We want to build a robot arm that stacks packs of bottles on pallets at the end of small bottling lines, complete with its stand and gripper. The buyers are bottlers who run their own lines and pay for their own repairs. One fitter should be able to swap a dead joint in the hall with hand tools, within an hour. Plan on 1,000 a year.

The packs weigh up to 6 kg and are about 300 by 200 mm and 250 mm high. Shrink film runs over the caps, so the top is bumpy by about 10 mm. Some infeed lanes slope by up to 15 degrees. The pallet is 1200 by 800 and 144 high, with its long side facing the stand and its near edge 250 mm from the stand's middle. Packs stand tight against each other, up to 1.4 m above the floor, and we need eight a minute. Rate the arm at 10 kg on the flange, gripper included, and 1350 mm reach. Repeatability should be ±0.1 mm, because customers will put the arm on other jobs too.

People walk past and there's no fence, so it has to stop when it touches someone. In a power cut neither arm nor pack may come down. The halls are dusty and get splashed: IP54. The cabinet gives 48 V DC, and the arm may draw 500 W on average. There is plant air at 6 bar. Without stand and gripper the arm stays under 45 kg, so two people can lift it. The tool side is ISO 9409-1-50-4-M6. The foot has to fit stands that customers already own: four M10 on a 185 mm circle, and two 8 mm dowels opposite each other on the same circle, midway between screws.

# The design

## What the pallet asks of the arm

The farthest pack centre lies 950 mm out and 450 mm across, 1051 mm from the stand's axis. The gripper must get there at 394 mm for the first layer and at 1400 mm for the last, with some lift to spare. The hardest static case is 10 kg at 1350 mm: 10 × 9.81 × 1.35 = 132 N m at the shoulder, before the arm's own weight.

A four-axis palletizer keeps its tool level by linkage, but cannot follow a lane that slopes 15° in any direction. Six axes can.

## Links, and the height of the stand

The links are 647 and 600.5 mm, and the wrist adds 102.5: 1350 in all, from the shoulder's axis to the last one. The elbow sets the forearm 123.5 mm aside and the wrist comes back 127.8. The load thus hangs 4.3 mm from the upper arm's plane and hardly twists it. The price is that the wrist meets the shoulder when folded, so the controller stops the elbow at ±169°. The other axes turn ±360°.

The mounting face is 900 mm up and the shoulder 1063. At the far pack the arm still spans 832 mm up or down, and the pad hangs 216 mm below the wrist, so it works from 15 to 1680 mm. A 400 mm stand would end at 1180, below the top layer. A 1400 mm stand could not go below 515, above the first.

The column is a 150 mm square 6063 extrusion with 6 mm walls. Under the shoulder's peak of 433 N m its head moves about 0.2 mm (ML²/2EI); a 100 mm section with the same wall would move 0.7.

## One joint in four sizes

One arcminute of backlash is 0.39 mm at full reach, which rules out ordinary planetary gears at ±0.1 mm. Strain-wave reducers, ratio 101, have practically none, and they are hollow. Each joint also holds a frameless motor, a brake, encoders on motor and output, and its own drive board.

| Axis | Needed, N m | Average / peak limit | Motor, W |
|---|---|---|---|
| J1 | about 100, speeding up | 281 / 433 | 1200 |
| J2 | about 270, held | 281 / 433 | 1200 |
| J3 | about 115, held | 140 / 204 | 750 |
| J4 | about 19, tilted 15° | 51 / 70 | 220 |
| J5 | about 7.5, tilted 15° | 14 / 36 | 150 |
| J6 | little; its axis is near vertical | 14 / 36 | 150 |

J2 is the tight one. It keeps about 160 N m for acceleration, roughly 5 rad/s² with some 31 kg m² on it. Its motor covers the average limit at 178°/s: 281 × 3.11 / 0.75 = 1165 W.

The reducer's crossed rollers carry the next link. The motor shaft runs in two ball bearings, pressed together by a wave washer with 315 N in the two larger sizes and 117 N in the wrist.

## Holding without power

A friction brake that carries the load directly needs a strong magnet that stays powered all day. Here a small spring lifts a pin between three lugs of a steel star, and a small solenoid holds the pin down. The star is clamped between two bronze discs, so a catch at speed slips instead of breaking the gear. In J2 that takes 0.15 × 540 N × 2 faces × 20.8 mm × 101 = 340 N m, against 270 needed.

The cost is some sag, which the brief rules out, so these pins can't be the only brakes. The motor may turn almost a third of a turn before a lug meets the pin: 1.2° at the joint, or up to 28 mm at full reach from J2 and 15 more from J3.

## Joints that a fitter can change

Bolted flanges with loose screws would mean catching fourteen screws under a 10 kg module. Instead, hexagon screws stand half a turn loose on one side of each coupling. Their heads pass through keyholes in the neighbour's flange, a twist of 8 to 11° engages them, and a radial screw fixes the angle. An open-end spanner tightens them through a gap of 5 to 6.5 mm, which a rubber band then closes, at the joints' outputs together with a sliding ring. Fourteen M5 at 6.5 kN hold 0.15 × 14 × 6.5 × 63 = 860 N m, twice J2's peak.

## Shapes and processes

Housings, elbow and base are gravity cast in A356, heat-treated to T6 for their threads, then machined. Milling such hollow tees from solid would turn most of the block to chips, and pressure die casting needs dearer tools than one or two thousand a year repay. The housings' pockets have 1.5° draft, and the castings carry 1.5 mm of stock on machined faces. Reducer seat, stator seat and rear pilot are bored in one chucking.

The arm tubes are 6063 extrusions, Ø112 × 4 and Ø85 × 3. Even where the upper one is bored to 3.5 mm, 433 N m gives under 14 MPa away from the pin holes and some 42 at their edges, against a fatigue strength near 70; stiffness sets its diameter. Turned 6061 ends are bonded in and pinned, which keeps the axes parallel. Output flanges are 7075; the largest screws' washers press the narrow lands beside the keyholes with about 230 MPa. The largest arm ends bear the same in 6061, which yields near 275. Tightening scatters by a quarter, up to 290, so they have to change to 7075 too. Caps are moulded in PC-ABS. The flat plates of column and gripper and the brake discs are laser cut.

## Gripping a bumpy pack

Side jaws need gaps between packs, and there are none. A few large suction cups would each straddle caps and leak. A 25 mm foam pad, 220 by 90, beds down round the caps. It has sixteen cells of 18 by 26 mm, each behind a 1 mm hole, so an open cell leaks little.

All cells hold 16 × 398 mm² × 0.085 MPa = 540 N. With half of them open the vacuum should stay near 49 kPa, which has to be measured on real packs; the switches close at 47, which gives 150 N. A 6 kg pack lifted at 5 m/s² asks 89. That is a factor of 1.7 where uneven tops call for 2, so the controller keeps the lift under 2.5 m/s² and, at a friction of 0.5, the swing under 1.25 (1.25 / 0.5 = 2.5), and each lower where they overlap: 150 / (6 × 12.3) = 2.0. A quarter turn at 0.87 m, 1.37 m long, then takes 2.6 s with smooth starts (5.8 × 1.37 / 2.6² = 1.2 m/s²), and the lift, which also moves the pack outward, 1.1 s. On a lane that slopes 15° even a pack at rest asks 6 × 9.81 × (cos 15° + sin 15° / 0.5) = 87 N. There the fitter sets the switches to close only at 55 kPa, with ten cells sealed, for 10 × 398 × 0.055 = 219 N; whether bumpy packs seal that many is to be tested. Four bought ejectors sit on an extruded manifold. Their suction valves, and the air valve on the column, are open without power, so the pack stays held as long as there is air.

## Wires and air

Two power wires and two CAN wires run from board to board through a tube in each joint. They are tied at both ends with slack between, and twist over 102 to 178 mm. The gripper's cable plugs into a socket at the tool end. Its air comes outside the arm, in a Ø28 conduit that can be replaced without opening a joint. It has slack for palletizing, not for whole turns.

Lip seals and O-rings keep the grease in. Rubber bands close the couplings and foam rings the caps.

## Building and repairing it

Each joint is built and tested on the bench: stator and rear plate, shaft, reducer, output flange and wire tube, then brake, encoders and board from behind. Column and base go up first. The links follow in order, each plugged in (at J5 and J6 the wires are led through to terminals instead), twisted home, clocked and tightened, and then the joints' bands and caps go on. The gripper comes last. Repair is the reverse. The pad peels off when worn.

## Check against the brief

- 10 kg at 1350 mm: to be tested. J2 holds about 270 of its 281 N m with the gripper hanging down and some 277 with it tilted 15°, and the weight of hose and holders, and of the friction brakes asked for below, may use up the rest. These have to be added up first; past 281, J2 needs a larger reducer.
- Pallet and 1.4 m stack: met for reach, 1680 mm at the far pack. Clearance is missed: the shoulder's cap swings 300 mm out from the stand's middle and the hose farther, while the stack begins at 250. The arm has to stand farther back, on a larger top plate, and the hose has to be led closer to the shoulder; how far back, and what reach that leaves, has to be worked out.
- Eight packs a minute: missed. The planned cycle is 4.4 s with the pack and 3.1 without, 7.5 in all. That is just eight a minute, and leaves nothing for letting go of the pack, nor for the longer way once the arm stands farther back. A lane closer to the pallet would shorten both swings; where it can stand has to be worked out with the arm's new place.
- ±0.1 mm: to be tested.
- Stopping on contact, sensed from motor current: missed at the planned speed. ISO/TS 15066 allows 280 N on the chest; at 25 N/mm and about 15 kg of effective mass that is 280 / √(15 × 25 000) = 0.46 m/s, and the swing peaks at 1.9 × 1.37 / 2.6 = 1.0 with the pack and, in 1.5 s, at 1.7 without. A scanner has to slow the arm near people; the stop itself is to be tested.
- Power cut: missed. From rest the arm can sink by up to about 45 mm before the pins catch; on the move the brakes slip, and it goes farther. That it then holds is to be tested, since brake friction is an estimate. J2 to J5 need spring-closed friction brakes after all, which hold at once; their current, weight and room have to be worked out. The pack stays up only while the plant's air lasts. If the air fails, non-return valves keep the vacuum only if every cell seals; a pressure switch stops the arm. Instead, an air receiver on the column and a 48 V buffer in the control box must last until the arm has set the pack down; their sizes have to be worked out. The model that follows still lacks the brakes, both reserves, the clearance, the scanner, the flange seals, the arm ends in 7075, the fitter's prop and a cycle with time for letting go, and can't be released without them.
- IP54: missed as drawn. Beside each sliding ring a running gap of 0.2 mm leads to the keyholes, and the flange faces behind them still need a seal.
- 500 W average at 48 V: to be tested.
- Under 45 kg: met as drawn, 38.5 kg, which leaves 6.5 for the friction brakes and any larger reducers.
- Tool pattern: met, four M6 on 50 mm, a 63 mm spigot, a 31.5 mm recess and a 6 mm pin hole. Foot pattern: met, four 11 mm holes on 185 mm, and midway between them two for the 8 mm dowels. With two round holes and only about 0.01 mm of play, a stand with two round dowels might need one changed for a diamond pin. To spare customers that, one hole is a slot along the line through both, which forgives 0.5 mm either way.
- Joint swap by one fitter within an hour: missed at J1 and J2, where most of the arm has to come off or be propped, and to be tested at the others. A prop that carries it while a coupling is loose, and lets it be twisted and drawn off, must come with the arm; its shape and its hold on the arm have to be worked out.

Weak spots that stay open:
- With 10 kg hung below the gripper instead of 10 kg in all, J2 would hold about 310 N m, over its average limit; the controller has to refuse such loads.
- With the tool held level, J5 passes its 14 N m as soon as 10 kg has its centre 50 mm past the flange. It needs a larger reducer, unless the buyer, still to be asked, takes a load chart.
- The life of the twisting wires is unproven, and needs an endurance test before release.

design.py (build123d, millimetres) builds the pieces and their assembly, and ends with product, the parts list, where each made piece names the folder of its shop programs. Its other words: bodies: what moves as one, the first standing still; joins: how the copies of a body hold; joints: a tree, each at 0 in the pose drawn; stops: copies that meet at the end of a range; couples: gears, screws, belts and cables; followers: pushed along until they touch; springs: their two ends; cables: drawn only; order: each copy with the way it comes from, and how far; show: about six seconds of the product at work; stands: false if it is held, hung or bolted down; mounted: what a wall, door or bench holds; yearly: how many are made in a year; spec: the ratings, loads, sizes and flows of such a product; drives: what moves each axis; tools: tool points with their payload. Part 1 of 4:

FILE: design.py
"""Six-axis collaborative arm, 10 kg and 1350 mm, on a column, with a vacuum gripper for packs of bottles."""
import math
from collections import defaultdict
from dataclasses import dataclass, replace
from functools import cache

from build123d import *

# ---------------------------------------------------------------- links and pose
COLUMN_HEIGHT = 900  # floor to the arm's mounting face
SHOULDER_HEIGHT = 163
UPPER_ARM, FOREARM = 647, 600.5
ELBOW_OFFSET, WRIST_OFFSET, FLANGE_OFFSET = 123.5, 127.8, 94
POSE = (58, -30.5, -101.5, -42, -90, -163)  # J1 to J6, from the arm pointing straight up
TRAVEL = (360, 360, 169, 360, 360, 360)
RATIO = 101  # flexspline held, circular spline driven

# ---------------------------------------------------------------- fits and threads
EDGE = 0.5  # lead-in chamfer
SLIP, WIDE_SLIP = 0.04, 0.1  # a pilot in its H7 bore; one of 70 or more
CENTRED = 0.01  # play of the reducer and of the two bearing plates in the housing's H6 bores, which are warmed for fitting
BOND, RING_BOND = 0.1, 0.02  # play of a bonded seat; of the front bearing's, which has to centre
TIGHT, PRESS = 0.01, 0.05  # k5 journal of a bearing; other press fits
SLIDING, FLOAT = 0.01, 0.5  # play of a bearing's outer ring in an H6 seat where it slides; end play of the wire tube's bearing
CAM_PRESS = 0.02  # of the wave generator on its ground seat
DOWEL_FIT = 0.02  # an m6 dowel's hole is reamed this much under where it stays, and over where it slips in
DIAMOND_LAND, DIAMOND_PLAY, DIAMOND_ANGLE = {6: 1, 8: 1.6}, 0.01, 60  # a diamond pin's lands by its size, as in DIN 6321; its g6 head under that size; between its flanks
DRAFT = 1.5  # degrees, on slides and mould walls
STOCK = 1.5  # machining allowance of the castings
G18 = 9.728  # ISO 228 G1/8
PITCH = {2: 0.4, 2.5: 0.45, 3: 0.5, 4: 0.7, 5: 0.8, 6: 1, 8: 1.25, 10: 1.5, 20: 1.5, G18: 0.907}
CLEAR = {2.5: 2.9, 3: 3.4, 4: 4.5, 5: 5.5, 6: 6.6, 8: 9, 10: 11}
HEAD = {2.5: 4.5, 3: 5.5, 4: 7, 5: 8.5, 6: 10, 8: 13, 10: 16}  # ISO 4762
KEY = {2.5: 2, 3: 2.5, 4: 3, 5: 4, 6: 5, 8: 6, 10: 8}
HEXAGON = {3: (5.5, 2), 4: (7, 2.8), 5: (8, 3.5)}  # ISO 4017: across flats, height
WASHER = {3: (6, 0.5), 4: (8, 0.8), 5: (9, 1)}  # captive under those heads: outside, thickness
SUNK, SUNK_LENGTH, SUNK_HEAD, SUNK_KEY = 2.5, 10, {2.5: 5.6, 3: 6.72, 8: 17.92}, {2.5: 1.5, 3: 2, 8: 5}  # ISO 10642
HUB_SCREW_LENGTH = 6

# ---------------------------------------------------------------- joint modules
# A module's z is its axis and points to the cap. Its side port lies along +x, and the origin is where the two cross.
BAND_WALL, BAND_STRETCH, SLIDE_PLAY = 1.5, 0.01, 0.2
SLANT = 13  # of the rim under the cap
BEAD, BEAD_WIDTH, BEAD_RAMP = 0.6, 4, 3  # round that rim
LIP, LIP_PLAY = 2, 0.3  # the cap's overlap, and its play
CROWN_EDGE, WELL, WELL_DEPTH, WELL_WALL = 9, 6.2, 9, 1.4  # a crowned cap's edge radius, and the wells that hide its screws
SLIDE_WALL = 1  # of a sliding ring that lies under its band, with its play
FOAM, CAP_SEAL = 3, 2  # the cap's seal, free and as squeezed
LOCATOR, LOCATOR_LENGTH = 3, 8  # the radial screw that clocks a coupling
LOCATOR_SEAT, SEATED_LENGTH, SLIDE_EDGE = (6.5, 0.5), 6, 0.7  # its spot face in the tool ring, and its length there; the sliding ring's chamfer, which clears its head
SPIGOT, ADAPTER_SPIGOT = 1.5, 6  # of the flange in the circular spline, of the adapter in the stator bore
CORD, CORD_GROOVE, CORD_DEPTH = 1.5, 2, 1.25  # O-ring
FACE_GROOVE, FACE_DEPTH = 1.35, 0.75  # of the grooves in a reducer's two faces, in cords
HUB_DISC, HUB_LENGTH = 2.2, 8
WAVES = 4  # of the washer behind the rear bearing
LUGS, LUG_GAP, OVERTRAVEL = 3, 0.5, 0.3  # of the brake star; the released pin's room under them, and over its guide
PIN_PLAY, PIN_FLOOR, PIN_VENT, POLE = 0.03, 0.8, 1.5, 1.5  # the brake pin in its guide; floor and air hole under its spring; the solenoid's pole piece
LAY, LAY_SHARE, LAY_PLAY = 360, 0.85, 0.4  # the slack in a wire tube: degrees forth and back, its part of the length, its gap to the wall
PCB = 1.6
STUD = 6  # male end of a standoff
SHIM, CONE_LEFT = 0.5, 0.25  # under the brake's disc springs; the cone that is left in them as fitted
RING_GAP, RING_SCREW, RING_SCREW_LENGTH, RING_SCREW_AT = 1, 2, 3, 180  # an encoder ring's reading gap, and its set screw
GROMMET, GROMMET_FLANGE, GROMMET_SHANK, TIE = 3.3, 0.8, 2.4, (2.5, 0.9)  # heights over and in its hole; width and thickness of its tie
HEAT_X, HEAT_LEG, HEAT_REACH, HEAT_TOP, HEAT_PAD = (3.5, 27), (-38.5, -31), -15, 3, 1  # the block under a large board's bridge: x, y of its leg and tip
HEAT_SCREWS, HEAT_SCREW_LENGTH = [(9, -34.5), (21, -34.5)], 30
LUG_PITCH, PHASE_LUGS, PHASE_WIRE, PHASE_HOLE = 10.4, (-8.5, -26.5), 2.6, 10  # screw lugs of the large drive board
POST_AT, SPACER_AT, PLATE_SCREW_AT, BRAKE_AT, LEAD_AT = 60, 30, 90, 120, 225  # degrees from the port
FEED_AT, ENCODER_PLUG_AT, BRAKE_PLUG_AT, PLUG_INSET = 90, 90, 165, 6  # a board's fused outlet; the two sockets under its edge, and how far in their mouths lie
SIGNAL_WIRE = 0.8  # AWG 28 in the JST SH plugs of brake and encoder
CAN_WIRE = 1  # AWG 26 in the JST GH plugs of the bus
MOTOR_NOTCH, MOTOR_NOTCH_AT, WRIST_PHASE_WIRE = 8, 210, 1.3  # where a wrist motor's wires pass the edge of its board


def slope(length, angle=DRAFT):
    return length * math.tan(math.radians(angle))


@dataclass(frozen=True)
class Stack:
    """Shaft line, brake, encoders and board, shared by two module sizes. Heights count from the rear plate"""
    name: str
    bearing: tuple  # number, bore, outside, width
    tube_bearing: tuple
    seal: tuple  # outside, width
    tip: tuple  # the motor shaft's front tip; outside and width of the seal on it
    end: float  # under the wave generator and the encoder ring
    seat: float  # under the rotor
    bore: float
    cam_length: float
    keeper: tuple  # the wave generator's retaining ring: groove diameter, groove width and edge to DIN 471, thickness, radial wall
    preload: tuple  # wave washer: bore, thickness, height as fitted, free height
    tube: float
    tube_bore: float
    hub: float
    plate: float  # rear plate, without its spigot
    spigot: float
    star: tuple  # root and tip diameter, height, thickness, width of a lug
    disc: float  # thickness of the bronze friction discs
    washers: tuple  # disc springs: outside, bore, thickness, free height
    shim: float  # outside, DIN 988
    clip: tuple  # groove diameter, groove width, thickness: DIN 471
    pin: tuple  # radius of its place, stem, head, head thickness, bore
    guide: tuple  # the pin's bush: outside, length
    spring: tuple  # wire, outside, active coils, fitted length, free length
    coil: tuple  # solenoid: width, height of its underside, radius and spacing of its screws, its own height, newtons at pull-in
    ring: tuple  # encoder rings: outside, thickness
    spacers: tuple  # circle, lower, upper
    lead: tuple  # motor lead: radius of its place, diameter
    board: tuple  # outside, width of the wire notch
    wire: float  # power wire
    feed: float  # the thinner one that leaves the fused outlet
    poles: tuple  # y of the terminals: 48 V, 0 V and the two of CAN
    plug: tuple  # in-line connector: length of each half, width, height, amperes


WRIST = Stack("small", ("6804", 20, 32, 7), ("6700", 10, 15, 4), seal=(28, 4), tip=(15, 21, 3), end=18, seat=23, bore=13, cam_length=12,
              keeper=(17, 1.3, 1.5, 1.2, 1.7), preload=(27, 0.4, 1, 1.8), tube=12, tube_bore=8, hub=28, plate=7, spigot=2,
              star=(28, 37, 3, 1.8, 5), disc=1, washers=(31.7, 20.4, 0.4, 1.1), shim=28, clip=(19, 1.3, 1.2),
              pin=(20.5, 4, 7.6, 1.6, 2.35), guide=(7, 8), spring=(0.25, 2.2, 16, 7, 11.5), coil=(11, 6.5, 29, 14, 10, 2),
              ring=(26, 3), spacers=(56, 12, 6), lead=(21.5, 3), board=(68, 14), wire=2, feed=1.4, poles=(-5.5, -2, 3.5, 5.5), plug=(13, 14, 5.5, 15))
ARM = Stack("large", ("6907", 35, 55, 10), ("6704", 20, 27, 4), seal=(47, 7), tip=(28, 35, 4), end=32, seat=40, bore=24, cam_length=19,
            keeper=(30.3, 1.6, 2.6, 1.5, 3.2), preload=(47, 0.7, 1.5, 2.8), tube=22, tube_bore=16, hub=42, plate=10, spigot=3,
            star=(48, 60, 5, 2.8, 7), disc=1.5, washers=(51.5, 35.5, 0.6, 1.5), shim=45, clip=(33, 1.6, 1.5),
            pin=(34, 6, 13.6, 2.4, 4), guide=(10, 12), spring=(0.4, 3.7, 16, 9, 17.5), coil=(18, 10, 46, 20, 16, 5),
            ring=(44, 4), spacers=(88, 18, 10), lead=(36, 6), board=(104, 25), wire=3.2, feed=WRIST.wire, poles=(-9, 1.4, 9.7, 11), plug=(18, 20, 8.5, 40))


@dataclass(eq=False)
class Module:
    size: int
    stack: Stack
    barrel: float  # outside of the housing
    neck: float  # outside of its output end and of its port
    front: float  # origin to the front edge
    port: float  # origin to the port's rim
    rim: float  # origin to the middle of the slanted rim
    top: float  # origin to the top of the cap
    wall: float
    blend: float
    cap_wall: float
    bolt: float  # thread of the coupling and reducer screws
    coupling: tuple  # flange diameter, thickness, screw circle, places on it, screw length, keyhole eye, twist
    gap: float  # behind the flange, for the washer and a standard open-end spanner: 5 thick for M5, else 4
    gear: tuple  # reducer: outside, length, length of its fixed part, brim, screw circle, screws, screw length
    spline: tuple  # circular spline: outside, bore, screw circle, screws, screw length
    seal: tuple  # on the circular spline: outside, width
    cord: float  # of the O-rings in the reducer's faces
    brake_springs: int  # nested disc springs
    adapter: float
    bulkhead: float
    motor: tuple  # stator, rotor, stack length, end windings
    post: tuple  # circle, thread, length
    torque: tuple  # N m at the output: average limit, repeated peak
    watts: int  # at the joint's top speed; through a reducer of 75% this covers the average limit
    grams: tuple  # reducer, motor
    crown: float = 0  # rise of the cap's top, from its edge radius to its middle
    skirt: float = 0  # how far the housing's front edge reaches over the nose ring

    def __post_init__(self):
        s = self.stack
        self.flange, self.thick, self.circle, self.places, self.bolt_length, self.eye, self.twist = self.coupling
        self.floor = self.port - self.thick  # x of the port's mating face
        self.land = self.neck - 2 * BAND_WALL  # under the bands
        self.slide_land = self.land - (2 * SLIDE_WALL if self.skirt else 0)  # under the sliding ring
        self.mouth = self.skirt - self.front  # z at which the reducer's seat begins
        self.seam = 2 * self.gap + 0.5 - self.skirt  # from the front edge to the next rim
        self.slide = self.gap + 0.7  # widths of the sliding ring, of its band, and of the band on an arm's end
        self.band = self.slide if self.skirt else self.seam - self.slide - SLIDE_PLAY
        self.arm_band = self.gap + 3
        self.face = -self.front - self.seam - self.thick  # z of the output flange's mating face
        self.nose = -self.front - self.seam + self.gap
        self.gear_front = self.nose + 1
        self.gear_back = self.gear_front + self.gear[1]
        self.gear_ring = self.gear_back - self.gear[2]
        self.shoulder = self.gear_back + self.adapter
        self.adapter_back = self.shoulder + ADAPTER_SPIGOT
        self.cam = self.gear_front + SPIGOT + 1  # front of the wave generator
        self.keeper = self.cam + s.keeper[2]  # front of its retaining ring
        self.tip = self.gear_front + SPIGOT - s.tip[2]  # front of the shaft, and floor of its seal's seat in the flange
        self.notch = self.top - (WELL_DEPTH if self.crown else self.post[1])  # under the heads of the cap's screws
        self.deck = self.notch - self.cap_wall - self.post[2]  # back of the rear plate
        self.seat = self.deck - s.plate
        self.pilot = self.motor[0] - s.spigot  # bore behind the stator's shoulder
        self.stator_back = self.seat - s.spigot - 1.5 - self.motor[3]
        self.stator_front = self.stator_back - self.motor[2]
        self.sleeve = self.motor[0] + 2 * self.wall
        self.peak = self.rim + slope(self.barrel / 2, SLANT)
        self.room = round(self.barrel - 2 * self.wall - 2 * slope(self.peak - self.seat) - 0.5, 1)  # over the rear plate's seat
        self.head = self.deck + s.spacers[1]
        self.board = self.head + PCB + s.spacers[2]
        self.motor_ring = self.head - RING_GAP - s.ring[1]
        self.tube_end = self.head + PCB + RING_GAP + s.ring[1] + 0.5
        self.springs = self.deck + s.star[2] - s.disc - self.brake_springs * s.washers[2] - CONE_LEFT  # under the disc springs
        self.clips = (self.springs - SHIM - s.clip[2], self.deck + s.star[2] + s.star[3] + s.disc)
        self.way = (self.sleeve + self.room + 1) / 4  # radius at which the wires pass the motor


SIZE32 = Module(32, ARM, barrel=152, neck=149, front=85, port=98.5, rim=71, top=103, wall=4.5, blend=8, cap_wall=3, bolt=5,
                coupling=(140, 7, 126, 16, 16, 10, 8), gap=6.5, gear=(142, 42, 27, 3.6, 132, 12, 55), spline=(110, 82, 100, 16, 20), seal=(122, 6),
                cord=1.5, brake_springs=4, adapter=7, bulkhead=12, motor=(104, 66, 36, 11), post=(128, 4, 50), torque=(281, 433), watts=1200, grams=(2940, 1900))
SIZE25 = Module(25, ARM, barrel=122, neck=119, front=66, port=75, rim=54, top=84, wall=4, blend=5, cap_wall=3, bolt=4,
                coupling=(110, 6, 98, 16, 14, 9, 9), gap=5.5, gear=(110, 34, 22, 3.3, 102, 12, 45), spline=(85, 63, 77, 16, 16), seal=(95, 5),
                cord=1.3, brake_springs=2, adapter=6, bulkhead=10, motor=(85, 56, 26, 9), post=(100, 4, 40), torque=(140, 204), watts=750, grams=(1310, 900))
SIZE17 = Module(17, WRIST, barrel=90, neck=87, front=52.5, port=55, rim=40, top=64, wall=3, blend=3.5, cap_wall=2, bolt=3,
                coupling=(80, 5, 71, 12, 10, 7, 10), gap=5, gear=(80, 26.5, 19, 3, 74, 12, 35), spline=(60, 45, 54, 16, 12), seal=(68, 4),
                cord=0.8, brake_springs=2, adapter=4, bulkhead=8, motor=(60, 35, 22, 7), post=(72, 3, 30), torque=(51, 70), watts=220, grams=(570, 380))
SIZE14 = Module(14, WRIST, barrel=78, neck=76, front=47.5, port=49, rim=35, top=63, wall=3, blend=3.5, cap_wall=2, bolt=3,
                coupling=(70, 5, 61, 12, 10, 7, 11), gap=5, gear=(70, 23.5, 16.5, 2.4, 64, 8, 30), spline=(50, 37, 44, 8, 12), seal=(58, 4),
                cord=0.6, brake_springs=1, adapter=3, bulkhead=7, motor=(52, 33, 18, 6), post=(61, 3, 25), torque=(14, 36), watts=150, grams=(410, 230),
                crown=2, skirt=4.5)
RIB = 2.6  # in the ports, at the mating face; the least that a gravity die fills

# ---------------------------------------------------------------- base, arms and tool end
BASE_FLANGE, BASE_THICK, BASE_CIRCLE, BASE_BOLT, BASE_DOWEL = 218, 17, 185, 10, 8
BASE_BORE, BASE_MOUTH, BASE_LEDGE = 133, 108, 10
BASE_DOWEL_LENGTH, BASE_DOWEL_SEAT = 24, 14  # of the two pins under the base, and how deep they stand in the top plate
BASE_SLOT = 1  # between the centres of the second pin's slot, which points to the first and forgives the distance between them
BASE_RIM = SHOULDER_HEIGHT - SIZE32.front - SIZE32.seam
BASE_FLOOR = BASE_RIM - SIZE32.thick
INLET, INLET_HEIGHT, INLET_FACE, INLET_SPOT = 20, 33, 72, 28  # cable socket, M20 x 1.5
PLUG_LENGTH, PLUG_THREAD, PLUG_SEAT, PLUG_GRIP = 72, 23, 6, 12  # its plug, with an M23 x 1 coupling nut
UPPER_TUBE, FORE_TUBE = (112, 4), (85, 3)  # outside, wall
ARM_ENDS = {32: (UPPER_TUBE, 7, 40), 25: (UPPER_TUBE, 12, 40), 17: (FORE_TUBE, 4, 30)}  # tube, flare, bonded lap
WAIST_FILLET = 1.5  # at both roots of an arm end's spanner gap, under the band
TUBE_SKIM = 0.5  # bored from a tube's wall along each lap
ARM_PIN, ARM_PIN_LENGTH, ARM_PIN_INSET, ARM_PIN_AT = 4, 8, 15, {UPPER_TUBE: 180, FORE_TUBE: 0}  # clocks an end in its tube: flush, on the far side
ELBOW_RIM = ELBOW_OFFSET - SIZE25.front - SIZE25.seam
ELBOW_PORT, ELBOW_WALL, ELBOW_THROAT = 74, 5, 1
ELBOW_MOUTHS, ELBOW_LEDGES = (84, 58), (14, 12)
UPPER_SPAN = UPPER_ARM - SIZE32.floor - SIZE25.floor  # between mating faces
FORE_SPAN = FOREARM - (ELBOW_PORT - SIZE17.thick) - SIZE17.floor
CONE_LENGTH, CONE_TURN, CONE_GRIP = WRIST_OFFSET + SIZE17.face - SIZE14.floor, 15, 11.5
TOOL_RING, TOOL_RING_BORE, TOOL_POCKET, TOOL_FLOOR = 10, 46, 54, 14
TOOL_LENGTH = FLANGE_OFFSET - SIZE14.front - SIZE14.seam - TOOL_RING
ISO_SPIGOT, ISO_SPIGOT_HEIGHT, ISO_RECESS, ISO_RECESS_DEPTH, ISO_CIRCLE, ISO_SCREW = 63, 7, 31.5, 6, 50, 6  # ISO 9409-1-50-4-M6
TOOL_SOCKET, TOOL_SOCKET_HEIGHT = 8, 22  # M8 x 1, eight pins
GRIPPER_PLUG_SEAT, GRIPPER_PLUG_GRIP, GRIPPER_PLUG_LENGTH = 3, 6, 26
TOOL_BOARD, TOOL_BOARD_CIRCLE = 51, 41
TOOL_PLUG, TOOL_CAN, PLUG_PEG = -11, 6, 3  # its two sockets: x of their mouths, y of the one for CAN, hole for the other's peg
# Service loops, as x, y, z, heading and slope: round the base's floor, and over the tool board
BASE_LOOP = [(-16, 0, 36, 180, -0.1), (-46, -20, 32, 280, -0.1), (0, -50, 22, 0, -0.1), (50, 0, 12, 90, -0.1), (0, 50, 5, 180, 0), (-45, 22, 4, 270, 0)]
TOOL_LOOP = [(-5, 4, 8, 135, 0), (-8, 13, 11, 65, 0.3), (2, 18, 13, 0, 0), (18, 0, 13, -90, 0), (9, -11, 9, 180, -0.4)]
LINK_PLUG, LINK_FOLDS = 45, 8  # how far in from a tube's mating face its connector lies, and the folds of the spare wire in it

# ---------------------------------------------------------------- column
COLUMN, COLUMN_CORNER, COLUMN_GROOVE = 150, 12, 40
COLUMN_WALL, COLUMN_PORT, COLUMN_BOSS, COLUMN_SCREW = 6, 64, 17, 8
TOP_PLATE, TOP_THICK = 226, 15
FOOT, FOOT_THICK, FOOT_CORNER, ANCHOR_SPACING, ANCHOR_HOLE = 360, 15, 30, 300, 18
COLUMN_LENGTH = COLUMN_HEIGHT - TOP_THICK - FOOT_THICK
BRACKET, BRACKET_LEG, BRACKET_HEIGHT, BRACKET_SHEET, BRACKET_AT = 152, 32, 92, 4, (8, 625)  # y and z on the column's side
BRACKET_SCREW, BRACKET_CORNER, BRACKET_HOLES = 5, 5, [(21, -35), (21, 35)]  # y, z in its leg
SWITCH, SWITCH_AT, DISPLAY, DISPLAY_RISE = (42, 22, 56), (76, 24), (34, 18), 7  # width, depth, height; x, z on the bracket
VALVE, VALVE_AT, COIL, COIL_RISE = (22, 22, 50), (70, -36), (16, 22, 30), 8
REGULATOR, REGULATOR_AT, REGULATOR_BLOCK, KNOB = (24, 38), (148, -13, -26), 26, (22, 31)  # bonnet; its foot; the port block under it
AIR_UNITS = {"Air valve": [(VALVE_AT[0], VALVE_AT[1] + z) for z in (2, 16)], "Pressure switch": [(SWITCH_AT[0], SWITCH_AT[1] + z) for z in (-12, 12)],
             "Regulator": [(144, -18), (144, 0)]}  # x, z of their screws
VALVE_PORTS, SWITCH_PORTS, REGULATOR_PORTS = (-16, -7, 9), (-21, -7), (4, -7)  # heights from their middles: inlet, outlet and tapping; air and plug; inlet and outlet
AIR_ELBOW, AIR_ELBOW_BEND = (20, 28), 60  # the two legs of the fitting in the regulator's inlet, and its bend
PUSH_IN = {4: (5, 4, 9, 10, 15), 6: (G18, 5.5, 12, 12, 15), 8: (G18, 5.5, 15, 13, 20)}  # by tube: thread, its length, body, height of an elbow's axis, length of the sleeve
HOSE, HOSE_STANDOFF, STRAP, STRAP_SHEET, STRAP_LOCK = 28, 45, 22, 0.8, 40
COLUMN_TIES = (-165, -175)  # under the mounting face
UPPER_STRAPS, FORE_STRAPS = (169, 535), (120, 482)  # from the shoulder, from the elbow
FORE_STRAP, FORE_STRAP_SHEET, EAR_RUN, EAR_TOP, EAR_CORNER = 30, 1.5, 3, 63, 3  # the forearm's bands; the straight before each ear, and its end from the arm's axis
SADDLE, SADDLE_TOP, SADDLE_SCREW, SADDLE_SCREW_AT = 20, 66, 5, 54  # the bracket between the ears
TAKE_UP = 1  # left between the far ear and the bracket when the band is tight
CLIP_FOOT, CLIP_WIDTH, CLIP_SCREWS = 3, 16, 23

# ---------------------------------------------------------------- gripper: z = 0 on the tool flange
GRIPPER_LENGTH, GRIPPER_WIDTH = 336, 144
MOUNT, MOUNT_THICK, MOUNT_BORE, MOUNT_SCREWS = (104, 88), 5, 20, 84
MOUNT_DOWEL = 10  # length of the pin that clocks it on the tool flange
RAIL, RAIL_SPACING, RAIL_SLOT, RAIL_LIP, RAIL_CHAMBER, RAIL_CORE = 20, 68, 6.2, 1.8, 11, 7.8
CHEEK, CHEEK_HEIGHT, CHEEK_TOP, CHEEK_KNEE, CHEEK_SCREWS = 8, 64, 90, 44, 72  # the knee is where its taper ends
CHEEK_EAR, CHEEK_EAR_HEIGHT, CHEEK_CORNER = 13, 7, 4
MANIFOLD_WIDTH, MANIFOLD_THICK = 90, 16
VOIDS, VOID_HEIGHT = [(-14, -7), (7, 29)], 11  # y from and to; they lighten the manifold
GALLERY, GALLERY_AT, PASSAGE, VACUUM_PORT = 6.8, (-22, -10), 3.3, 8  # air gallery, drilled passages, and the bore under each ejector
EJECTORS, EJECTOR_PITCH, EJECTOR, SILENCER = 4, 60, (32, 88, 38), (30, 16)
EJECTOR_SCREWS, EJECTOR_FOOT, EJECTOR_FEED = [(11, -34), (-11, 34)], 17, (-20, 23)  # its thickness under the screws; y and z of the air port in its side
JUNCTION, JUNCTION_AT = (36, EJECTOR[1], 36), -136
AIR_TAPS, AIR_INLET, SIDE_PORT = 138, 146, 17  # a vacuum port lies between each two feeds, this far from the next
SIDE_PORT_AT, SIDE_PORT_BORE = -30.5, 2.5  # where it turns down into the chamber
RELIEF_NECK, RELIEF_KNOB = 10, (18, 9)  # of the two relief valves in these ports
PAD, PAD_THICK, PAD_CORNER, PAD_PLATE = (220, 90), 25, 3, 3
CELL, CELL_PITCH, CELLS, RESTRICTOR = (18, 26), (26, 39), (8, 2), 1  # the pad's openings, and the hole over each
CHAMBER, CHAMBER_HEIGHT = (216, 86), 12
CHAMBER_WALL, CHAMBER_SCREW, CHAMBER_SCREW_LENGTH, GASKET, GASKET_SET = 11, 3, 25, 1, 0.8  # the gaskets, free and as squeezed
RAIL_LENGTH = GRIPPER_LENGTH - 2 * CHEEK
EJECTOR_X = [(k - (EJECTORS - 1) / 2) * EJECTOR_PITCH for k in range(EJECTORS)]

UP = (Align.CENTER, Align.CENTER, Align.MIN)
DOWN = (Align.CENTER, Align.CENTER, Align.MAX)
FLIP = Rot(180, 0, 0)
PORT = Location(Plane((0, 0, 0), x_dir=(0, 0, 1), z_dir=(1, 0, 0)))  # z out of a side port, x toward the cap


# ================================================================ features
def lift(z):
    return Pos(0, 0, z)


def turn(angle):
    return Rot(0, 0, angle)


def around(diameter, count, z=0, start=0, down=False):
    """Places on a circle; their z points out of the material."""
    return [turn(start + k * 360 / count) * Pos(diameter / 2, 0, z) * (FLIP if down else Pos()) for k in range(count)]


def outline(outside, inside=None):
    """The closed half section (r, z) of a round piece, from its corners (diameter, z, chamfer), each side in rising z."""
    inside = inside or [(0, outside[0][1]), (0, outside[-1][1])]
    corners = [*outside, *reversed(inside)]
    spots = [Vector(c[0] / 2, c[1]) for c in corners]
    points = []
    for k, (corner, spot) in enumerate(zip(corners, spots)):
        if len(corner) == 2:
            points.append(spot)
        else:
            points += [spot + (other - spot).normalized() * corner[2] for other in (spots[k - 1], spots[(k + 1) % len(spots)])]
    return [(p.X, p.Y) for p in points]


def ring(outside, inside, z0, z1, edge=0):
    c = (edge,) if edge else ()
    return outline([(outside, z0, *c), (outside, z1, *c)], inside and [(inside, z0, *c), (inside, z1, *c)])


def half(points):
    """A half section as a sketch to revolve about z."""
    with BuildSketch(Plane.XZ) as sketch:
        Polygon(*points, align=None)
    return sketch.sketch


@dataclass
class Holes:
    """Like holes. With tap, d is the thread and depth its length; seat is a counterbore (diameter, depth), sink a countersink; flat has no point."""
    at: list
    d: float
    depth: float
    tap: bool = False
    through: bool = False
    ream: bool = False
    seat: tuple = None
    sink: float = 0
    pitch: float = 0
    flat: bool = False

    def __post_init__(self):
        self.pitch = (self.pitch or PITCH[self.d]) if self.tap else 0
        self.core = round(self.d - self.pitch + 0.001, 2 if self.d <= 3 else 1) if self.tap else round(self.d - (0.2 if self.d < 13 else 0.5) * self.ream, 1)
        self.drilled = self.depth + (0 if self.through else 2 * self.pitch + self.ream)

    def heads(self):
        """Where the screws' heads bear."""
        return [place * lift(-self.seat[1] if self.seat else 0) for place in self.at]

    def cutter(self):
        corners = [(0, -self.drilled - (0 if self.through or self.flat else slope(self.core / 2, 20))), (self.core, -self.drilled), (self.core, -self.depth), (self.d, -self.depth)]
        if self.through:
            del corners[1:3]
        if self.seat:
            corners += [(self.d, -self.seat[1]), (self.seat[0], -self.seat[1]), (self.seat[0], 0)]
        else:
            corners += [(self.d, (self.d - self.sink) / 2), (self.sink, 0)] if self.sink else [(self.d, 0)]
        with BuildPart() as tool:
            revolve(half([(d / 2, z) for d, z in dict.fromkeys([*corners, (0, 0)])]), Axis.Z)
        return tool.part


def drill(*patterns):
    """Cuts holes in the part being built."""
    for holes in patterns:
        cutter = holes.cutter()
        add([place * cutter for place in holes.at], mode=Mode.SUBTRACT)


def counterbored(at, thread, depth, sunk=None):
    return Holes(at, CLEAR[thread], depth, through=True, seat=(HEAD[thread] + (0.5 if thread < 6 else 1), sunk or thread + 0.3))


def tapped(at, thread, grip):
    """Blind threads for screws that enter by grip."""
    return Holes(at, thread, round(grip + 2 * PITCH[thread], 1), tap=True)


def turned(points, *patterns):
    with BuildPart() as piece:
        revolve(half(points), Axis.Z)
        drill(*patterns)
    return piece.part


# ================================================================ keyhole coupling: z = 0 on the mating face, pointing out of the port
def coupling_angles(m):
    """Evenly spaced, less the two places on the barrel's crown."""
    return [k * 360 / m.places for k in range(m.places) if k % (m.places // 2)]


def coupling_places(m, at):
    return [at * turn(a) * Pos(m.circle / 2, 0, 0) for a in coupling_angles(m)]


def locator_place(m, at, diameter):
    return at * Pos(diameter / 2, 0, m.thick / 2) * Rot(0, 90, 0)


def port_holes(m, at):
    return [tapped(coupling_places(m, at), m.bolt, m.bolt_length - m.thick - WASHER[m.bolt][1]),
            Holes([locator_place(m, at, m.neck + 0.2)], CLEAR[LOCATOR], (m.neck - m.flange) / 2 + 0.3, through=True)]


def locator_thread(m, at):
    return tapped([locator_place(m, at, m.flange)], LOCATOR, LOCATOR_LENGTH - (m.neck - m.flange) / 2)


def port_recess(m):
    """What is milled from a cast port: the pilot with its lead-in, and the stock on the rim."""
    return turned(outline([(m.flange, 0), (m.flange, m.thick - EDGE), (m.flange + 2 * EDGE, m.thick), (m.flange + 2 * EDGE, m.thick + STOCK)]))


def keyholes(m, z):
    with BuildSketch(Plane.XY.offset(z)) as sketch:
        for angle in coupling_angles(m):
            with BuildLine(mode=Mode.PRIVATE):
                path = CenterArc((0, 0), m.circle / 2, angle, m.twist)
            SlotArc(path.edge(), CLEAR[m.bolt])
            with Locations(path @ 1):
                Circle(m.eye / 2)
    return sketch.sketch


# ================================================================ housing and cap
def rim_plane(m, rise=0):
    return Plane(lift(m.rim + rise) * Rot(0, -SLANT, 0))


def port_face(m):
    return PORT * lift(m.floor)


def housing_tee(m, stock=0):
    """Barrel and side port, cut off at the slanted rim."""
    with BuildPart() as tee:
        with Locations(lift(-m.front - stock) * turn(180)):
            Cylinder(m.barrel / 2, m.front + m.top, align=UP)
        with Locations(PORT):
            Cylinder(m.neck / 2, m.port + stock, align=UP)
        split(bisect_by=rim_plane(m), keep=Keep.BOTTOM)
    return tee.part


def crotch(m, part):
    """The edges along which port and barrel meet."""
    def on_both(p):
        return abs(math.hypot(p.X, p.Y) - m.barrel / 2) + abs(math.hypot(p.Y, p.Z) - m.neck / 2) < 0.01
    return [edge for edge in part.edges().filter_by(GeomType.BSPLINE) if on_both(edge @ 0.37)]


def housing_relief(m):
    """The skin that is taken off the output end, up to a step that runs round it in a wave."""
    reach, trough = m.barrel / 2 + 2, -(m.neck / 2 + m.blend + 1)
    with BuildPart() as relief:
        revolve(half(ring(m.barrel + 2, m.neck, -m.front - 2 * STOCK, 0)), Axis.Z)
        with BuildSketch(Plane.YZ):
            with BuildLine():
                wave = ThreePointArc((-reach, trough + m.barrel / 4), (0, trough), (reach, trough + m.barrel / 4))
                Polyline(wave @ 1, (reach, 1), (-reach, 1), wave @ 0)
            make_face()
        extrude(amount=m.barrel, both=True, mode=Mode.SUBTRACT)
    return relief.part


def housing_bead(m):
    """Stiffens the slanted rim, and shows below the cap."""
    radius = m.barrel / 2
    with BuildPart() as bead:
        add(slanted_band(m, [(radius - BEAD / 2, -BEAD_WIDTH - BEAD_RAMP), (radius + BEAD, -BEAD_WIDTH), (radius + BEAD, 0)]))
        Cylinder(radius - 2 * BEAD, m.top, align=UP, mode=Mode.SUBTRACT)
    return bead.part


def housing_bore(m):
    """Reducer seat, stator seat and the rear plate's pilot, bored in one chucking"""
    skirt = [(m.land + 2 * SLIDE_PLAY, z) for z in (-m.front, m.mouth) if m.skirt]
    return [*skirt, (m.gear[0], m.mouth, EDGE), (m.gear[0], m.shoulder), (m.motor[0], m.shoulder, 0.8), (m.motor[0], m.stator_back), (m.pilot, m.stator_back), (m.pilot, m.seat + STOCK)]


def housing_room(m, stock=0):
    """The room behind the motor, and the ring pocket between shell and motor sleeve, with three ribs across it"""
    bottom, mouth = m.shoulder + m.bulkhead, m.barrel - 2 * m.wall
    top = m.seat + STOCK
    with BuildPart() as room:
        with BuildSketch(Plane.XZ) as pocket:
            Polygon((0, top), (m.sleeve / 2, top), (m.sleeve / 2 + slope(top - bottom), bottom), (mouth / 2 - slope(m.peak - bottom), bottom),
                    (mouth / 2 + slope(2), m.peak + 2), (0, m.peak + 2), align=None)
            fillet(pocket.vertices().group_by(Axis.Y)[0], m.wall / 2)
        revolve(axis=Axis.Z)
        with BuildSketch(Plane.XY.offset(bottom - 1)):
            with PolarLocations(m.way, 3, PLATE_SCREW_AT):
                Rectangle(m.barrel / 4, 3.5 * m.post[1] + 2 * slope(top - bottom + 1))
        extrude(amount=top - bottom + 1, taper=DRAFT, mode=Mode.SUBTRACT)
        if not stock:
            revolve(half(ring(m.room, 0, m.seat, m.peak)), Axis.Z)
    return room.part


def port_pocket(m, r0, r1, rib):
    """One drafted pocket between two rings and two radial ribs."""
    angle = math.pi / m.places
    apex = rib / 2 / math.sin(angle)
    with BuildSketch() as sketch:
        Circle(r1)
        Circle(r0, mode=Mode.SUBTRACT)
        Polygon((-apex, 0), (-apex - r1, r1 * math.tan(angle)), (-apex - r1, -r1 * math.tan(angle)), align=None, mode=Mode.INTERSECT)
        fillet(sketch.vertices(), m.wall / 2.5)
    with BuildPart() as pocket:
        extrude(lift(STOCK) * sketch.sketch, amount=STOCK + m.barrel / 4, dir=(0, 0, -1), taper=DRAFT)
    return pocket.part


@cache
def port_pockets(m):
    """The pockets that leave two rings, radial ribs and the screw bosses standing on the barrel."""
    hub, middle = round(0.17 * m.neck), m.circle / 2 - m.bolt
    rib = RIB - 2 * slope(STOCK)
    inner = port_pocket(m, hub + rib, middle - rib, rib)
    outer = port_pocket(m, middle, m.flange / 2 - STOCK - 0.5, 2.2 * m.bolt)
    step = 360 / m.places
    with BuildPart() as pockets:
        add([port_face(m) * turn(k * step) * inner for k in range(m.places)])
        add([port_face(m) * turn((k + 0.5) * step) * outer for k in range(m.places)])
        with Locations(port_face(m) * lift(STOCK)):
            Cone(hub - slope(m.barrel / 4), hub, m.barrel / 4, align=DOWN)
        Cylinder(m.barrel / 2, 2 * m.barrel, rotation=(0, 0, 180), mode=Mode.SUBTRACT)
    return pockets.part


def wire_window(m):
    """From the middle of the port toward the cap: length between centres, width, depth under the mating face."""
    return round(0.26 * m.neck), m.stack.tube_bore + 4, round(m.floor - m.way + 0.5)


def housing_holes(m):
    return [tapped(around(m.gear[4], m.gear[5], m.shoulder, 180 / m.gear[5], down=True), m.bolt, m.bulkhead + 0.5),
            tapped(around(m.post[0], 3, m.seat, PLATE_SCREW_AT), m.post[1], 4 * m.post[1] - m.stack.plate),
            *port_holes(m, port_face(m))]


def make_housing(m):
    length, width, depth = wire_window(m)
    bore = outline([(m.barrel, -m.front), (m.barrel, m.seat + STOCK)], housing_bore(m))[2:]
    with BuildPart() as housing:
        add(housing_tee(m))
        add(housing_room(m), mode=Mode.SUBTRACT)
        revolve(half([*bore, (0, -m.front), (0, m.seat + STOCK)]), Axis.Z, mode=Mode.SUBTRACT)
        add(port_face(m) * port_recess(m), mode=Mode.SUBTRACT)
        drill(*housing_holes(m))
        add(port_pockets(m), mode=Mode.SUBTRACT)
        with BuildSketch(Plane(port_face(m))):
            with Locations((length / 2, 0)):
                SlotCenterToCenter(length, width)
        extrude(amount=-depth, mode=Mode.SUBTRACT)
        fillet(crotch(m, housing), m.blend)
        add(housing_relief(m), mode=Mode.SUBTRACT)
        add(housing_bead(m))
    return housing.part


def slanted_band(m, rows):
    """A solid through rows (radius, height over the rim) that follow the slanted rim."""
    with BuildPart() as band:
        for radius, rise in rows:
            with BuildSketch(rim_plane(m, rise)):
                Ellipse(radius / math.cos(math.radians(SLANT)), radius)
        loft(ruled=True)
    return band.part


def crowned_dome(m, inset):
    """The cup of the last two joints' caps, or with inset the room in it: one smooth crown with a wide round edge, and three wells for the screws."""
    low, top = 2 * m.rim - m.peak - 4 * LIP, m.top - inset
    radius = m.barrel / 2 + LIP_PLAY - inset
    sphere = round((m.barrel / 2 - CROWN_EDGE) ** 2 / (2 * m.crown)) - inset
    with BuildPart() as dome:
        with BuildSketch(Plane.XZ) as section:
            Polygon((0, low), (radius + slope(m.rim - low), low), (radius - slope(top + 1 - m.rim), top + 1), (0, top + 1), align=None)
            with Locations((0, top - sphere)):
                Circle(sphere, mode=Mode.INTERSECT)
            fillet(section.vertices().sort_by_distance((radius, top, 0))[0], CROWN_EDGE - inset)
        revolve(axis=Axis.Z)
        with BuildSketch(Plane.XY.offset(m.notch - inset)):
            with PolarLocations(m.post[0] / 2, 3, POST_AT):
                Circle(WELL / 2 + (WELL_WALL if inset else 0))
        extrude(amount=WELL_DEPTH, taper=-DRAFT, mode=Mode.SUBTRACT)
    return dome.part


def cap_dome(m, inset):
    """The cap's cup, or with inset the room in it: rounded top, a facet to each side, three notches for the screws."""
    if m.crown:
        return crowned_dome(m, inset)
    low, top = 2 * m.rim - m.peak - 4 * LIP, m.top - inset
    radius = m.barrel / 2 + LIP_PLAY - inset
    notch = HEAD[m.post[1]] / 2 + 1.2 + inset
    with BuildPart() as dome:
        with Locations(lift(low)):
            Cone(radius + slope(m.rim - low), radius - slope(top - m.rim), top - low, align=UP)
        fillet(dome.edges().sort_by(Axis.Z)[-1], 2 * m.cap_wall - inset)
        for side in (0, 180) if m.stack is WRIST else ():
            split(bisect_by=Plane(turn(side) * Pos(0, 0.31 * m.barrel, top) * Rot(-10, 0, 0)), keep=Keep.BOTTOM)
        with BuildSketch(Plane.XY.offset(m.notch - inset)):
            with PolarLocations(m.post[0] / 2 + 10, 3, POST_AT):
                SlotCenterToCenter(20, 2 * notch)
        extrude(amount=2 * m.post[1], taper=-2 * DRAFT, mode=Mode.SUBTRACT)
    return dome.part


@cache
def cap_skin(m):
    bead, wall = m.barrel / 2 + BEAD + LIP_PLAY + 0.8 * m.cap_wall, m.cap_wall
    with BuildPart() as skin:
        add(cap_dome(m, 0))
        split(bisect_by=rim_plane(m), keep=Keep.TOP)
        add(slanted_band(m, [(bead, -LIP), (bead - 0.1, CAP_SEAL + 1), (bead - 1.5 * wall, CAP_SEAL + 1 + 2 * wall)]))
    return skin.part


@cache
def cap_room(m):
    mouth = m.barrel / 2 + BEAD + LIP_PLAY
    with BuildPart() as room:
        add(cap_dome(m, m.cap_wall))
        add(slanted_band(m, [(mouth + 0.2, -LIP - 1), (mouth, CAP_SEAL)]))
        with Locations(*around(m.post[0], 3, m.notch, POST_AT)):
            Cylinder(CLEAR[m.post[1]] / 2, m.cap_wall + 1, align=DOWN)
    return room.part


def make_cap(m):
    with BuildPart() as cap:
        add(cap_skin(m))
        add(cap_room(m), mode=Mode.SUBTRACT)
    return cap.part


def make_cap_seal(m):
    """Lies on the rim, and is drawn at its free height, a third of it in the cap that squeezes it."""
    with BuildPart() as seal:
        revolve(half(ring(m.barrel, m.barrel - 2 * FOAM, 0, m.top)), Axis.Z)
        split(bisect_by=rim_plane(m), keep=Keep.TOP)
        split(bisect_by=rim_plane(m, FOAM), keep=Keep.BOTTOM)
    return seal.part


# ================================================================ made pieces inside a module
def flange_outline(m):
    """The seal in its back runs on the motor shaft's tip, so that tube hub and wire tube lie outside the grease room"""
    s, back = m.stack, m.gear_front + SPIGOT
    relief, seat = s.tip[0] + 1, s.tip[1]
    return outline([(m.flange - WIDE_SLIP, m.face, EDGE), (m.flange - WIDE_SLIP, m.face + m.thick, 0.3), (m.spline[0], m.face + m.thick), (m.spline[0], m.gear_front, 0.3),
                    (m.spline[1] - SLIP, m.gear_front), (m.spline[1] - SLIP, back, EDGE)],
                   [(s.hub, m.face, 0.3), (s.hub, m.face + HUB_DISC), (s.tube + 3, m.face + HUB_DISC, EDGE), (s.tube + 3, m.tip - 1),
                    (relief, m.tip - 1), (relief, m.tip), (seat, m.tip), (seat, back, 0.3)])


def hub_screw_places(s, z):
    return around(s.hub - 7.5, 4, z, 45, down=True)


def flange_holes(m):
    return [counterbored(around(m.spline[2], m.spline[3], m.face, down=True), m.bolt, m.gear_front - m.face),
            tapped(hub_screw_places(m.stack, m.face + HUB_DISC), SUNK, HUB_SCREW_LENGTH - HUB_DISC),
            locator_thread(m, lift(m.face))]


def make_output_flange(m):
    with BuildPart() as flange:
        revolve(half(flange_outline(m)), Axis.Z)
        extrude(keyholes(m, m.face), amount=m.thick, mode=Mode.SUBTRACT)
        drill(*flange_holes(m))
    return flange.part


def nose_outline(m):
    """Carries band and sliding ring, and clamps the reducer into the housing. The output seal is shut in between its shoulder and the reducer.
    Its face on the outer race is too narrow for a groove, and is bedded in anaerobic flange sealant"""
    bore, floor = m.spline[0] + 2, m.gear_ring - m.seal[1]
    return outline([(m.slide_land, m.nose, 0.1 if m.skirt else 0.3), (m.slide_land, m.mouth - 0.2), (m.gear[0] - WIDE_SLIP, m.mouth - 0.2), (m.gear[0] - WIDE_SLIP, m.gear_ring, EDGE)],
                   [(bore, m.nose, 0.3), (bore, floor), (m.seal[0], floor), (m.seal[0], m.gear_ring, EDGE)])


def nose_holes(m):
    return [counterbored(around(m.gear[4], m.gear[5], m.nose, 180 / m.gear[5], down=True), m.bolt, m.gear_ring - m.nose)]


def make_nose_ring(m):
    with BuildPart() as nose:
        revolve(half(nose_outline(m)), Axis.Z)
        drill(*nose_holes(m))
    return nose.part


def cord_height(m):
    return m.shoulder + ADAPTER_SPIGOT / 2


def adapter_outline(m):
    """Holds the shaft seal and the front bearing, whose outer ring is bonded against the shoulder with a retaining compound for 150 C.
    Its rim shares one bore with the reducer, which centres the wave generator within 0.02"""
    s = m.stack
    _, journal, outer, width = s.bearing
    seal_floor = m.adapter_back - width - 1 - s.seal[1]
    hub, spigot, groove = min(m.spline[1] - 4, s.seal[0] + 14), m.motor[0] - 0.2, m.motor[0] - 2 * CORD_DEPTH
    a, b = cord_height(m) - CORD_GROOVE / 2, cord_height(m) + CORD_GROOVE / 2
    return outline([(hub, seal_floor - 1.5, EDGE), (hub, m.gear_back), (m.gear[0] - CENTRED, m.gear_back, 0.3), (m.gear[0] - CENTRED, m.shoulder, EDGE), (spigot, m.shoulder),
                    (spigot, a), (groove, a), (groove, b), (spigot, b), (spigot, m.adapter_back, EDGE)],
                   [(journal + 2, seal_floor - 1.5), (journal + 2, seal_floor), (s.seal[0], seal_floor), (s.seal[0], m.adapter_back - width, 0.3),
                    (outer + RING_BOND, m.adapter_back - width), (outer + RING_BOND, m.adapter_back, EDGE)])


def adapter_holes(m):
    return [Holes(around(m.gear[4], m.gear[5], m.gear_back, 180 / m.gear[5], down=True), CLEAR[m.bolt], m.adapter, through=True)]


def make_adapter_plate(m):
    with BuildPart() as plate:
        revolve(half(adapter_outline(m)), Axis.Z)
        drill(*adapter_holes(m))
    return plate.part

def rear_outline(m):
    """The rear bearing slides in its seat, and a wave washer on the lip presses it toward the front one"""
    s, rim = m.stack, round(m.room - 1.5)
    _, _, outer, width = s.bearing
    front, lip = m.seat - s.spigot, s.preload[0] + 1
    floor = front + width + s.preload[2]
    return outline([(m.pilot - CENTRED, front, EDGE), (m.pilot - CENTRED, m.seat), (rim, m.seat, EDGE), (rim, m.deck, EDGE)],
                   [(outer + SLIDING, front, EDGE), (outer + SLIDING, floor), (lip, floor), (lip, m.deck)])


def pin_top(s):
    """Over the rear plate, with the brake released."""
    return s.star[2] - LUG_GAP


def guide_depth(s):
    return s.guide[1] - (pin_top(s) - s.pin[3] - OVERTRAVEL)


def spring_depth(s):
    return s.plate + s.spigot - PIN_FLOOR


def solenoid_screw_places(s, z):
    return [turn(BRAKE_AT) * Pos(s.coil[2], side * s.coil[3] / 2, z) for side in (-1, 1)]


def rear_holes(m):
    s = m.stack
    depth, pin = s.plate + s.spigot, around(2 * s.pin[0], 1, m.deck, BRAKE_AT)
    return [Holes(around(m.post[0], 3, m.deck, PLATE_SCREW_AT), CLEAR[m.post[1]], s.plate, through=True),
            Holes(around(m.post[0], 3, m.deck, POST_AT), m.post[1], s.plate, tap=True, through=True),
            Holes(around(s.spacers[0], 3, m.deck, SPACER_AT) + solenoid_screw_places(s, m.deck), 3, depth, tap=True, through=True),
            Holes(pin, s.guide[0] + BOND, guide_depth(s), flat=True),
            Holes(pin, s.pin[1] + 0.6, spring_depth(s), flat=True),
            Holes([pin[0] * lift(-spring_depth(s))], PIN_VENT, PIN_FLOOR, through=True),
            Holes(around(2 * s.lead[0], 1, m.deck, LEAD_AT), s.lead[1] + 1.5, depth, through=True),
            *([tapped([Pos(x, y, m.deck) for x, y in HEAT_SCREWS], 3, STUD)] if s is ARM else [])]


def wire_notch(m):
    """In the rear plate: radius of its floor, width, corner radius."""
    return m.pilot / 2 + 2, m.stack.board[1] + 2, 3.5


def make_rear_plate(m):
    floor, width, corner = wire_notch(m)
    with BuildPart() as plate:
        revolve(half(rear_outline(m)), Axis.Z)
        with BuildSketch(Plane.XY.offset(m.seat)):
            with Locations((floor, 0)):
                RectangleRounded(m.barrel / 2, width, corner, align=(Align.MIN, Align.CENTER))
        extrude(amount=m.stack.plate, mode=Mode.SUBTRACT)
        drill(*rear_holes(m))
    return plate.part


def shaft_outline(m, grinding=0):
    """Tip for the seal, cam seat with its ring groove, front journal, collar, rotor seat, rear journal, brake seat between two circlip grooves, seat of the encoder ring.
    The front end, on which two lip seals run, is induction hardened before it is ground.
    The wire tube's bearing slides in the bore, and so takes none of the gear's thrust"""
    s = m.stack
    tip, cam, journal = s.tip[0] + 2 * grinding, s.end + CAM_PRESS + 2 * grinding, s.bearing[1] + TIGHT + 2 * grinding
    seat, brake, end, back = s.seat - BOND, s.bearing[1] - SLIP, s.end - CENTRED, m.head - RING_GAP
    groove, width, a, b = s.clip[0], s.clip[1], m.clips[0], m.clips[1] + s.clip[2]
    pocket, floor = s.tube_bearing[2] + SLIDING, back - s.tube_bearing[3] - FLOAT
    return outline([(tip, m.tip, EDGE), (tip, m.cam), (cam, m.cam, 0.3), (cam, m.keeper), (s.keeper[0], m.keeper), (s.keeper[0], m.keeper + s.keeper[1]), (cam, m.keeper + s.keeper[1]),
                    (cam, m.cam + s.cam_length), (journal, m.cam + s.cam_length, EDGE), (journal, m.adapter_back), (seat, m.adapter_back),
                    (seat, m.stator_front - 3), (s.seat + 4, m.stator_front - 3), (s.seat + 4, m.stator_front), (seat, m.stator_front), (seat, m.seat - s.spigot, 0.3),
                    (journal, m.seat - s.spigot), (journal, a), (groove, a), (groove, a + width), (brake, a + width),
                    (brake, b - width), (groove, b - width), (groove, b), (brake, b), (brake, m.motor_ring, 0.2), (end, m.motor_ring), (end, back, 0.3)],
                   [(s.bore, m.tip), (s.bore, floor), (pocket, floor), (pocket, back, 0.3)])


def brake_flat(s):
    """From the axis to the two flats that drive the friction discs."""
    return s.end / 2 + 0.2


def brake_flat_end(m):
    return m.deck + m.stack.star[2] - m.stack.disc - 0.5


def cam_flat(s):
    """From the axis to the flat that drives the wave generator."""
    return s.end / 2 - 1


def make_motor_shaft(m):
    s = m.stack
    with BuildPart() as shaft:
        revolve(half(shaft_outline(m)), Axis.Z)
        with Locations((cam_flat(s), 0, m.cam)):
            Box(2, s.end, s.cam_length - 1, align=(Align.MIN, Align.CENTER, Align.MIN), mode=Mode.SUBTRACT)
        with Locations(*around(2 * brake_flat(s), 2, brake_flat_end(m))):
            Box(2, s.end, m.head - brake_flat_end(m), align=(Align.MIN, Align.CENTER, Align.MIN), mode=Mode.SUBTRACT)
    return shaft.part


def wire_tube_outline(m):
    """Turns with the output, shields the wires from the motor shaft, and carries the output encoder's ring."""
    s = m.stack
    journal, end, back = s.tube_bearing[1] + TIGHT, s.tube_bearing[1] - CENTRED, m.head - RING_GAP
    step = back - s.tube_bearing[3]
    return outline([(s.tube - 1 + PRESS, m.face, 0.3), (s.tube - 1 + PRESS, m.face + HUB_LENGTH), (s.tube, m.face + HUB_LENGTH), (s.tube, step),
                    (journal, step), (journal, back), (end, back + 1), (end, m.tube_end, 0.3)],
                   [(s.tube_bore, m.face, 0.3), (s.tube_bore, m.tube_end, 0.3)])


def spacer_outline(s):
    """Stands on the inner ring of the tube's bearing, and sets the reading gap of the output encoder's ring"""
    return ring(s.tube - 0.2, s.tube_bearing[1] + 0.1, 0, PCB + 2 * RING_GAP)


def make_encoder_spacer(s):
    with BuildPart() as spacer:
        revolve(half(spacer_outline(s)), Axis.Z)
    return spacer.part


def make_wire_tube(m):
    with BuildPart() as tube:
        revolve(half(wire_tube_outline(m)), Axis.Z)
    return tube.part


def hub_outline(s):
    return outline([(s.hub - 0.3, 0, 0.3), (s.hub - 0.3, HUB_DISC, 0.3), (s.tube + 3 - SLIP, HUB_DISC), (s.tube + 3 - SLIP, HUB_LENGTH, EDGE)],
                   [(s.tube - 1, 0), (s.tube - 1, HUB_LENGTH, 0.3)])


def hub_holes(s):
    return [Holes(hub_screw_places(s, 0), CLEAR[SUNK], HUB_DISC, through=True, sink=SUNK_HEAD[SUNK])]


def make_tube_hub(s):
    with BuildPart() as hub:
        revolve(half(hub_outline(s)), Axis.Z)
        drill(*hub_holes(s))
    return hub.part


def slide_outline(m):
    """Closes the spanner gap, shut in between the band and the next rim; with the band off, it slides back over the nose ring.
    In the last two joints it lies under the band, which keeps it in place, and slides back into the housing's skirt."""
    outside, bore = m.land if m.skirt else m.neck - 2 * SLIDE_PLAY, m.slide_land + SLIDE_PLAY
    return outline([(outside, 0), (outside, m.slide, 0.3 if m.skirt else SLIDE_EDGE)], [(bore, 0), (bore, m.slide)])


def make_slide_ring(m):
    with BuildPart() as slide:
        revolve(half(slide_outline(m)), Axis.Z)
    return slide.part


def make_band(m, width):
    with BuildPart() as band:
        revolve(half(ring(m.neck + 0.4, round(m.land * (1 - BAND_STRETCH), 1), 0, width)), Axis.Z)
    return band.part


def make_brake_star(s):
    """Three lugs for the brake pin. It is clamped dry between two bronze discs, and slips when caught at speed, which spares pin and reducer.
    The springs press with 540 N in size 32, 270 in size 25, 164 in size 17 and 82 in size 14. At a friction of 0.15 to 0.2 the joint holds
    340 to 455, 170 to 230, 60 to 80 and 30 to 40 N m. That is about the reducers' repeated peak, and under two thirds of their limit for an
    emergency stop (840, 370, 140 and 70); the arm with 10 kg under its gripper asks 314, 136, 21 and 14"""
    root, tip, _, thick, lug = s.star
    with BuildPart() as star:
        with BuildSketch() as plan:
            with PolarLocations(tip / 4, LUGS, BRAKE_AT + 180 / LUGS):
                Rectangle(tip / 2 + 1, lug)
            Circle(tip / 2, mode=Mode.INTERSECT)
            Circle(root / 2)
            fillet([v for v in plan.vertices() if abs(math.hypot(v.X, v.Y) - root / 2) < 0.01 and abs(v.Y) > 0.01], thick / 2)
            Circle(s.bearing[1] / 2 + 0.15, mode=Mode.SUBTRACT)
        extrude(amount=thick)
    return star.part


def make_friction_disc(s):
    """Slides along the shaft's two flats, and turns with them. It covers the rim of the disc springs, which so keep their whole lever and travel"""
    with BuildSketch() as bore:
        Circle(s.bearing[1] / 2 + 0.1)
        Rectangle(2 * brake_flat(s) + 0.15, s.star[0], mode=Mode.INTERSECT)
    with BuildPart() as disc:
        with BuildSketch():
            Circle(s.washers[0] / 2 + 0.25)
            add(bore.sketch, mode=Mode.SUBTRACT)
        extrude(amount=s.disc)
    return disc.part


def brake_pin_outline(s, grinding=0):
    """Drawn released: the plunger holds its head down under the star, and the spring in its stem lifts it between the lugs.
    Lifted, 10.3 of the stem (6.1 in the wrist) stand in the hardened guide, which takes all of a lug's force"""
    _, stem, head, thick, bore = s.pin
    stem, top = stem - PIN_PLAY + 2 * grinding, pin_top(s)
    foot, roof = OVERTRAVEL + 0.1 - spring_depth(s), s.spring[3] - spring_depth(s)
    return outline([(stem, foot, 0.3 + grinding), (stem, top - thick), (head, top - thick), (head, top, 0.2)], [(bore, foot), (bore, roof), (0, roof), (0, top)])


def make_brake_pin(s):
    with BuildPart() as pin:
        revolve(half(brake_pin_outline(s)), Axis.Z)
        under_head = pin.faces().filter_by(Plane.XY).sort_by(Axis.Z)[-2]
        fillet(under_head.inner_wires()[0].edges(), EDGE)
    return pin.part


def brake_stroke(s):
    return s.star[3] + LUG_GAP


def make_brake_spring(s):
    """Presses with 3.9 N released and 2.4 engaged (1.5 and 0.7 in the wrist). At a joint's top speed the window between two lugs passes in 3.9 ms (3.6);
    from a lug's underside, pin and plunger rise through the star's whole thickness in 3.6 ms (2.5)"""
    with BuildPart() as spring:
        revolve(half(ring(s.spring[1], s.spring[1] - 2 * s.spring[0], 0, s.spring[3])), Axis.Z)
    return spring.part


def board_notch(s):
    """Radius at which the wire notch of a drive board ends."""
    return s.board[0] / 2 - 2.5 * s.wire


HEAT_HEIGHT = ARM.spacers[1] + PCB + ARM.spacers[2] - HEAT_PAD


def heat_section():
    """Leads the bridge's 11 W at rated torque to the rear plate, 28 K cooler. Its leg clears the brake star, and its top the encoder"""
    (back, front), under = HEAT_LEG, HEAT_HEIGHT - HEAT_TOP
    with BuildSketch() as profile:
        Polygon((back, 0), (front, 0), (front, under - 2 * HEAT_TOP), (front + 2 * HEAT_TOP, under), (HEAT_REACH, under), (HEAT_REACH, HEAT_HEIGHT), (back, HEAT_HEIGHT), align=None)
        fillet(profile.vertices(), EDGE)
    return profile.sketch


def heat_holes():
    return counterbored([Pos(x, y, HEAT_HEIGHT) for x, y in HEAT_SCREWS], 3, HEAT_HEIGHT, HEAT_HEIGHT + STUD - HEAT_SCREW_LENGTH)


def make_heat_block():
    with BuildPart() as block:
        extrude(Plane.YZ.offset(HEAT_X[0]) * heat_section(), amount=HEAT_X[1] - HEAT_X[0])
        drill(heat_holes())
    return block.part


def make_thermal_pad():
    """Drawn at its free height, a fifth of it in the board that squeezes it"""
    with BuildPart() as pad:
        with Locations((HEAT_X[0], HEAT_LEG[0], 0)):
            Box(HEAT_X[1] - HEAT_X[0], HEAT_REACH - HEAT_LEG[0], 1.25 * HEAT_PAD, align=Align.MIN)
    return pad.part


def phase_lugs():
    """Where a large motor's three wires are screwed to the top of its board."""
    return [(PHASE_LUGS[0], PHASE_LUGS[1] + k * LUG_PITCH) for k in (-1, 0, 1)]


def make_drive_board(s):
    m = SIZE14 if s is WRIST else SIZE25  # the smaller of its two modules, whose posts it must clear
    with BuildPart() as board:
        with BuildSketch():
            Circle(s.board[0] / 2)
            Circle(s.tube_bore / 2, mode=Mode.SUBTRACT)
            with PolarLocations(m.post[0] / 2 + 5, 3, POST_AT):
                SlotCenterToCenter(10, 2 * m.post[1] + 1.5, mode=Mode.SUBTRACT)
            with Locations((board_notch(s), 0)):
                RectangleRounded(20, s.board[1], 1.5, align=(Align.MIN, Align.CENTER), mode=Mode.SUBTRACT)
            with PolarLocations(s.spacers[0] / 2, 3, SPACER_AT):
                Circle(1.6, mode=Mode.SUBTRACT)
            if s is ARM:
                with PolarLocations(s.lead[0], 1, LEAD_AT):
                    Circle(PHASE_HOLE / 2, mode=Mode.SUBTRACT)
            else:
                with PolarLocations(s.board[0] / 2, 1, MOTOR_NOTCH_AT):
                    Circle(MOTOR_NOTCH / 2, mode=Mode.SUBTRACT)
        extrude(amount=PCB)
    return board.part


# ================================================================ bought pieces inside a module
def raceway(m, play):
    """The crossed rollers, as a ridge on the inner ring."""
    bore, back = m.spline[0] + 2 * play, m.gear_back - m.gear[3]
    middle, roller = (m.gear_ring + back) / 2, m.bolt
    return [(bore, m.gear_ring), (bore, middle - roller), (bore + 2 * roller, middle), (bore, middle + roller), (bore, back - (0 if play else 1))]


def gear_holes(m):
    return Holes(around(m.gear[4], m.gear[5], m.gear_back, 180 / m.gear[5]), CLEAR[m.bolt], m.gear[2], through=True)


def make_outer_race(m):
    return turned(outline([(m.gear[0] - CENTRED, m.gear_ring, 0.3), (m.gear[0] - CENTRED, m.gear_back - m.gear[3])], raceway(m, 0.05)), gear_holes(m))


def make_inner_race(m):
    track = raceway(m, 0)
    return turned(outline(track, [(m.spline[1] + 3, track[0][1]), (m.spline[1] + 3, track[-1][1])]))


def spline_threads(m):
    return Holes(around(m.spline[2], m.spline[3], m.gear_front, down=True), m.bolt, m.gear_ring - m.gear_front, tap=True, through=True)


def face_cords(m):
    """Bores of the O-rings in the circular spline's face and in the flexspline's brim: each in the middle of the land inside the screws."""
    lands = ((m.spline[1] + 0.6, m.spline[2] - CLEAR[m.bolt]), (m.spline[0] + 6, m.gear[4] - CLEAR[m.bolt]))
    return [round(inside + outside - 2 * m.cord) / 2 for inside, outside in lands]
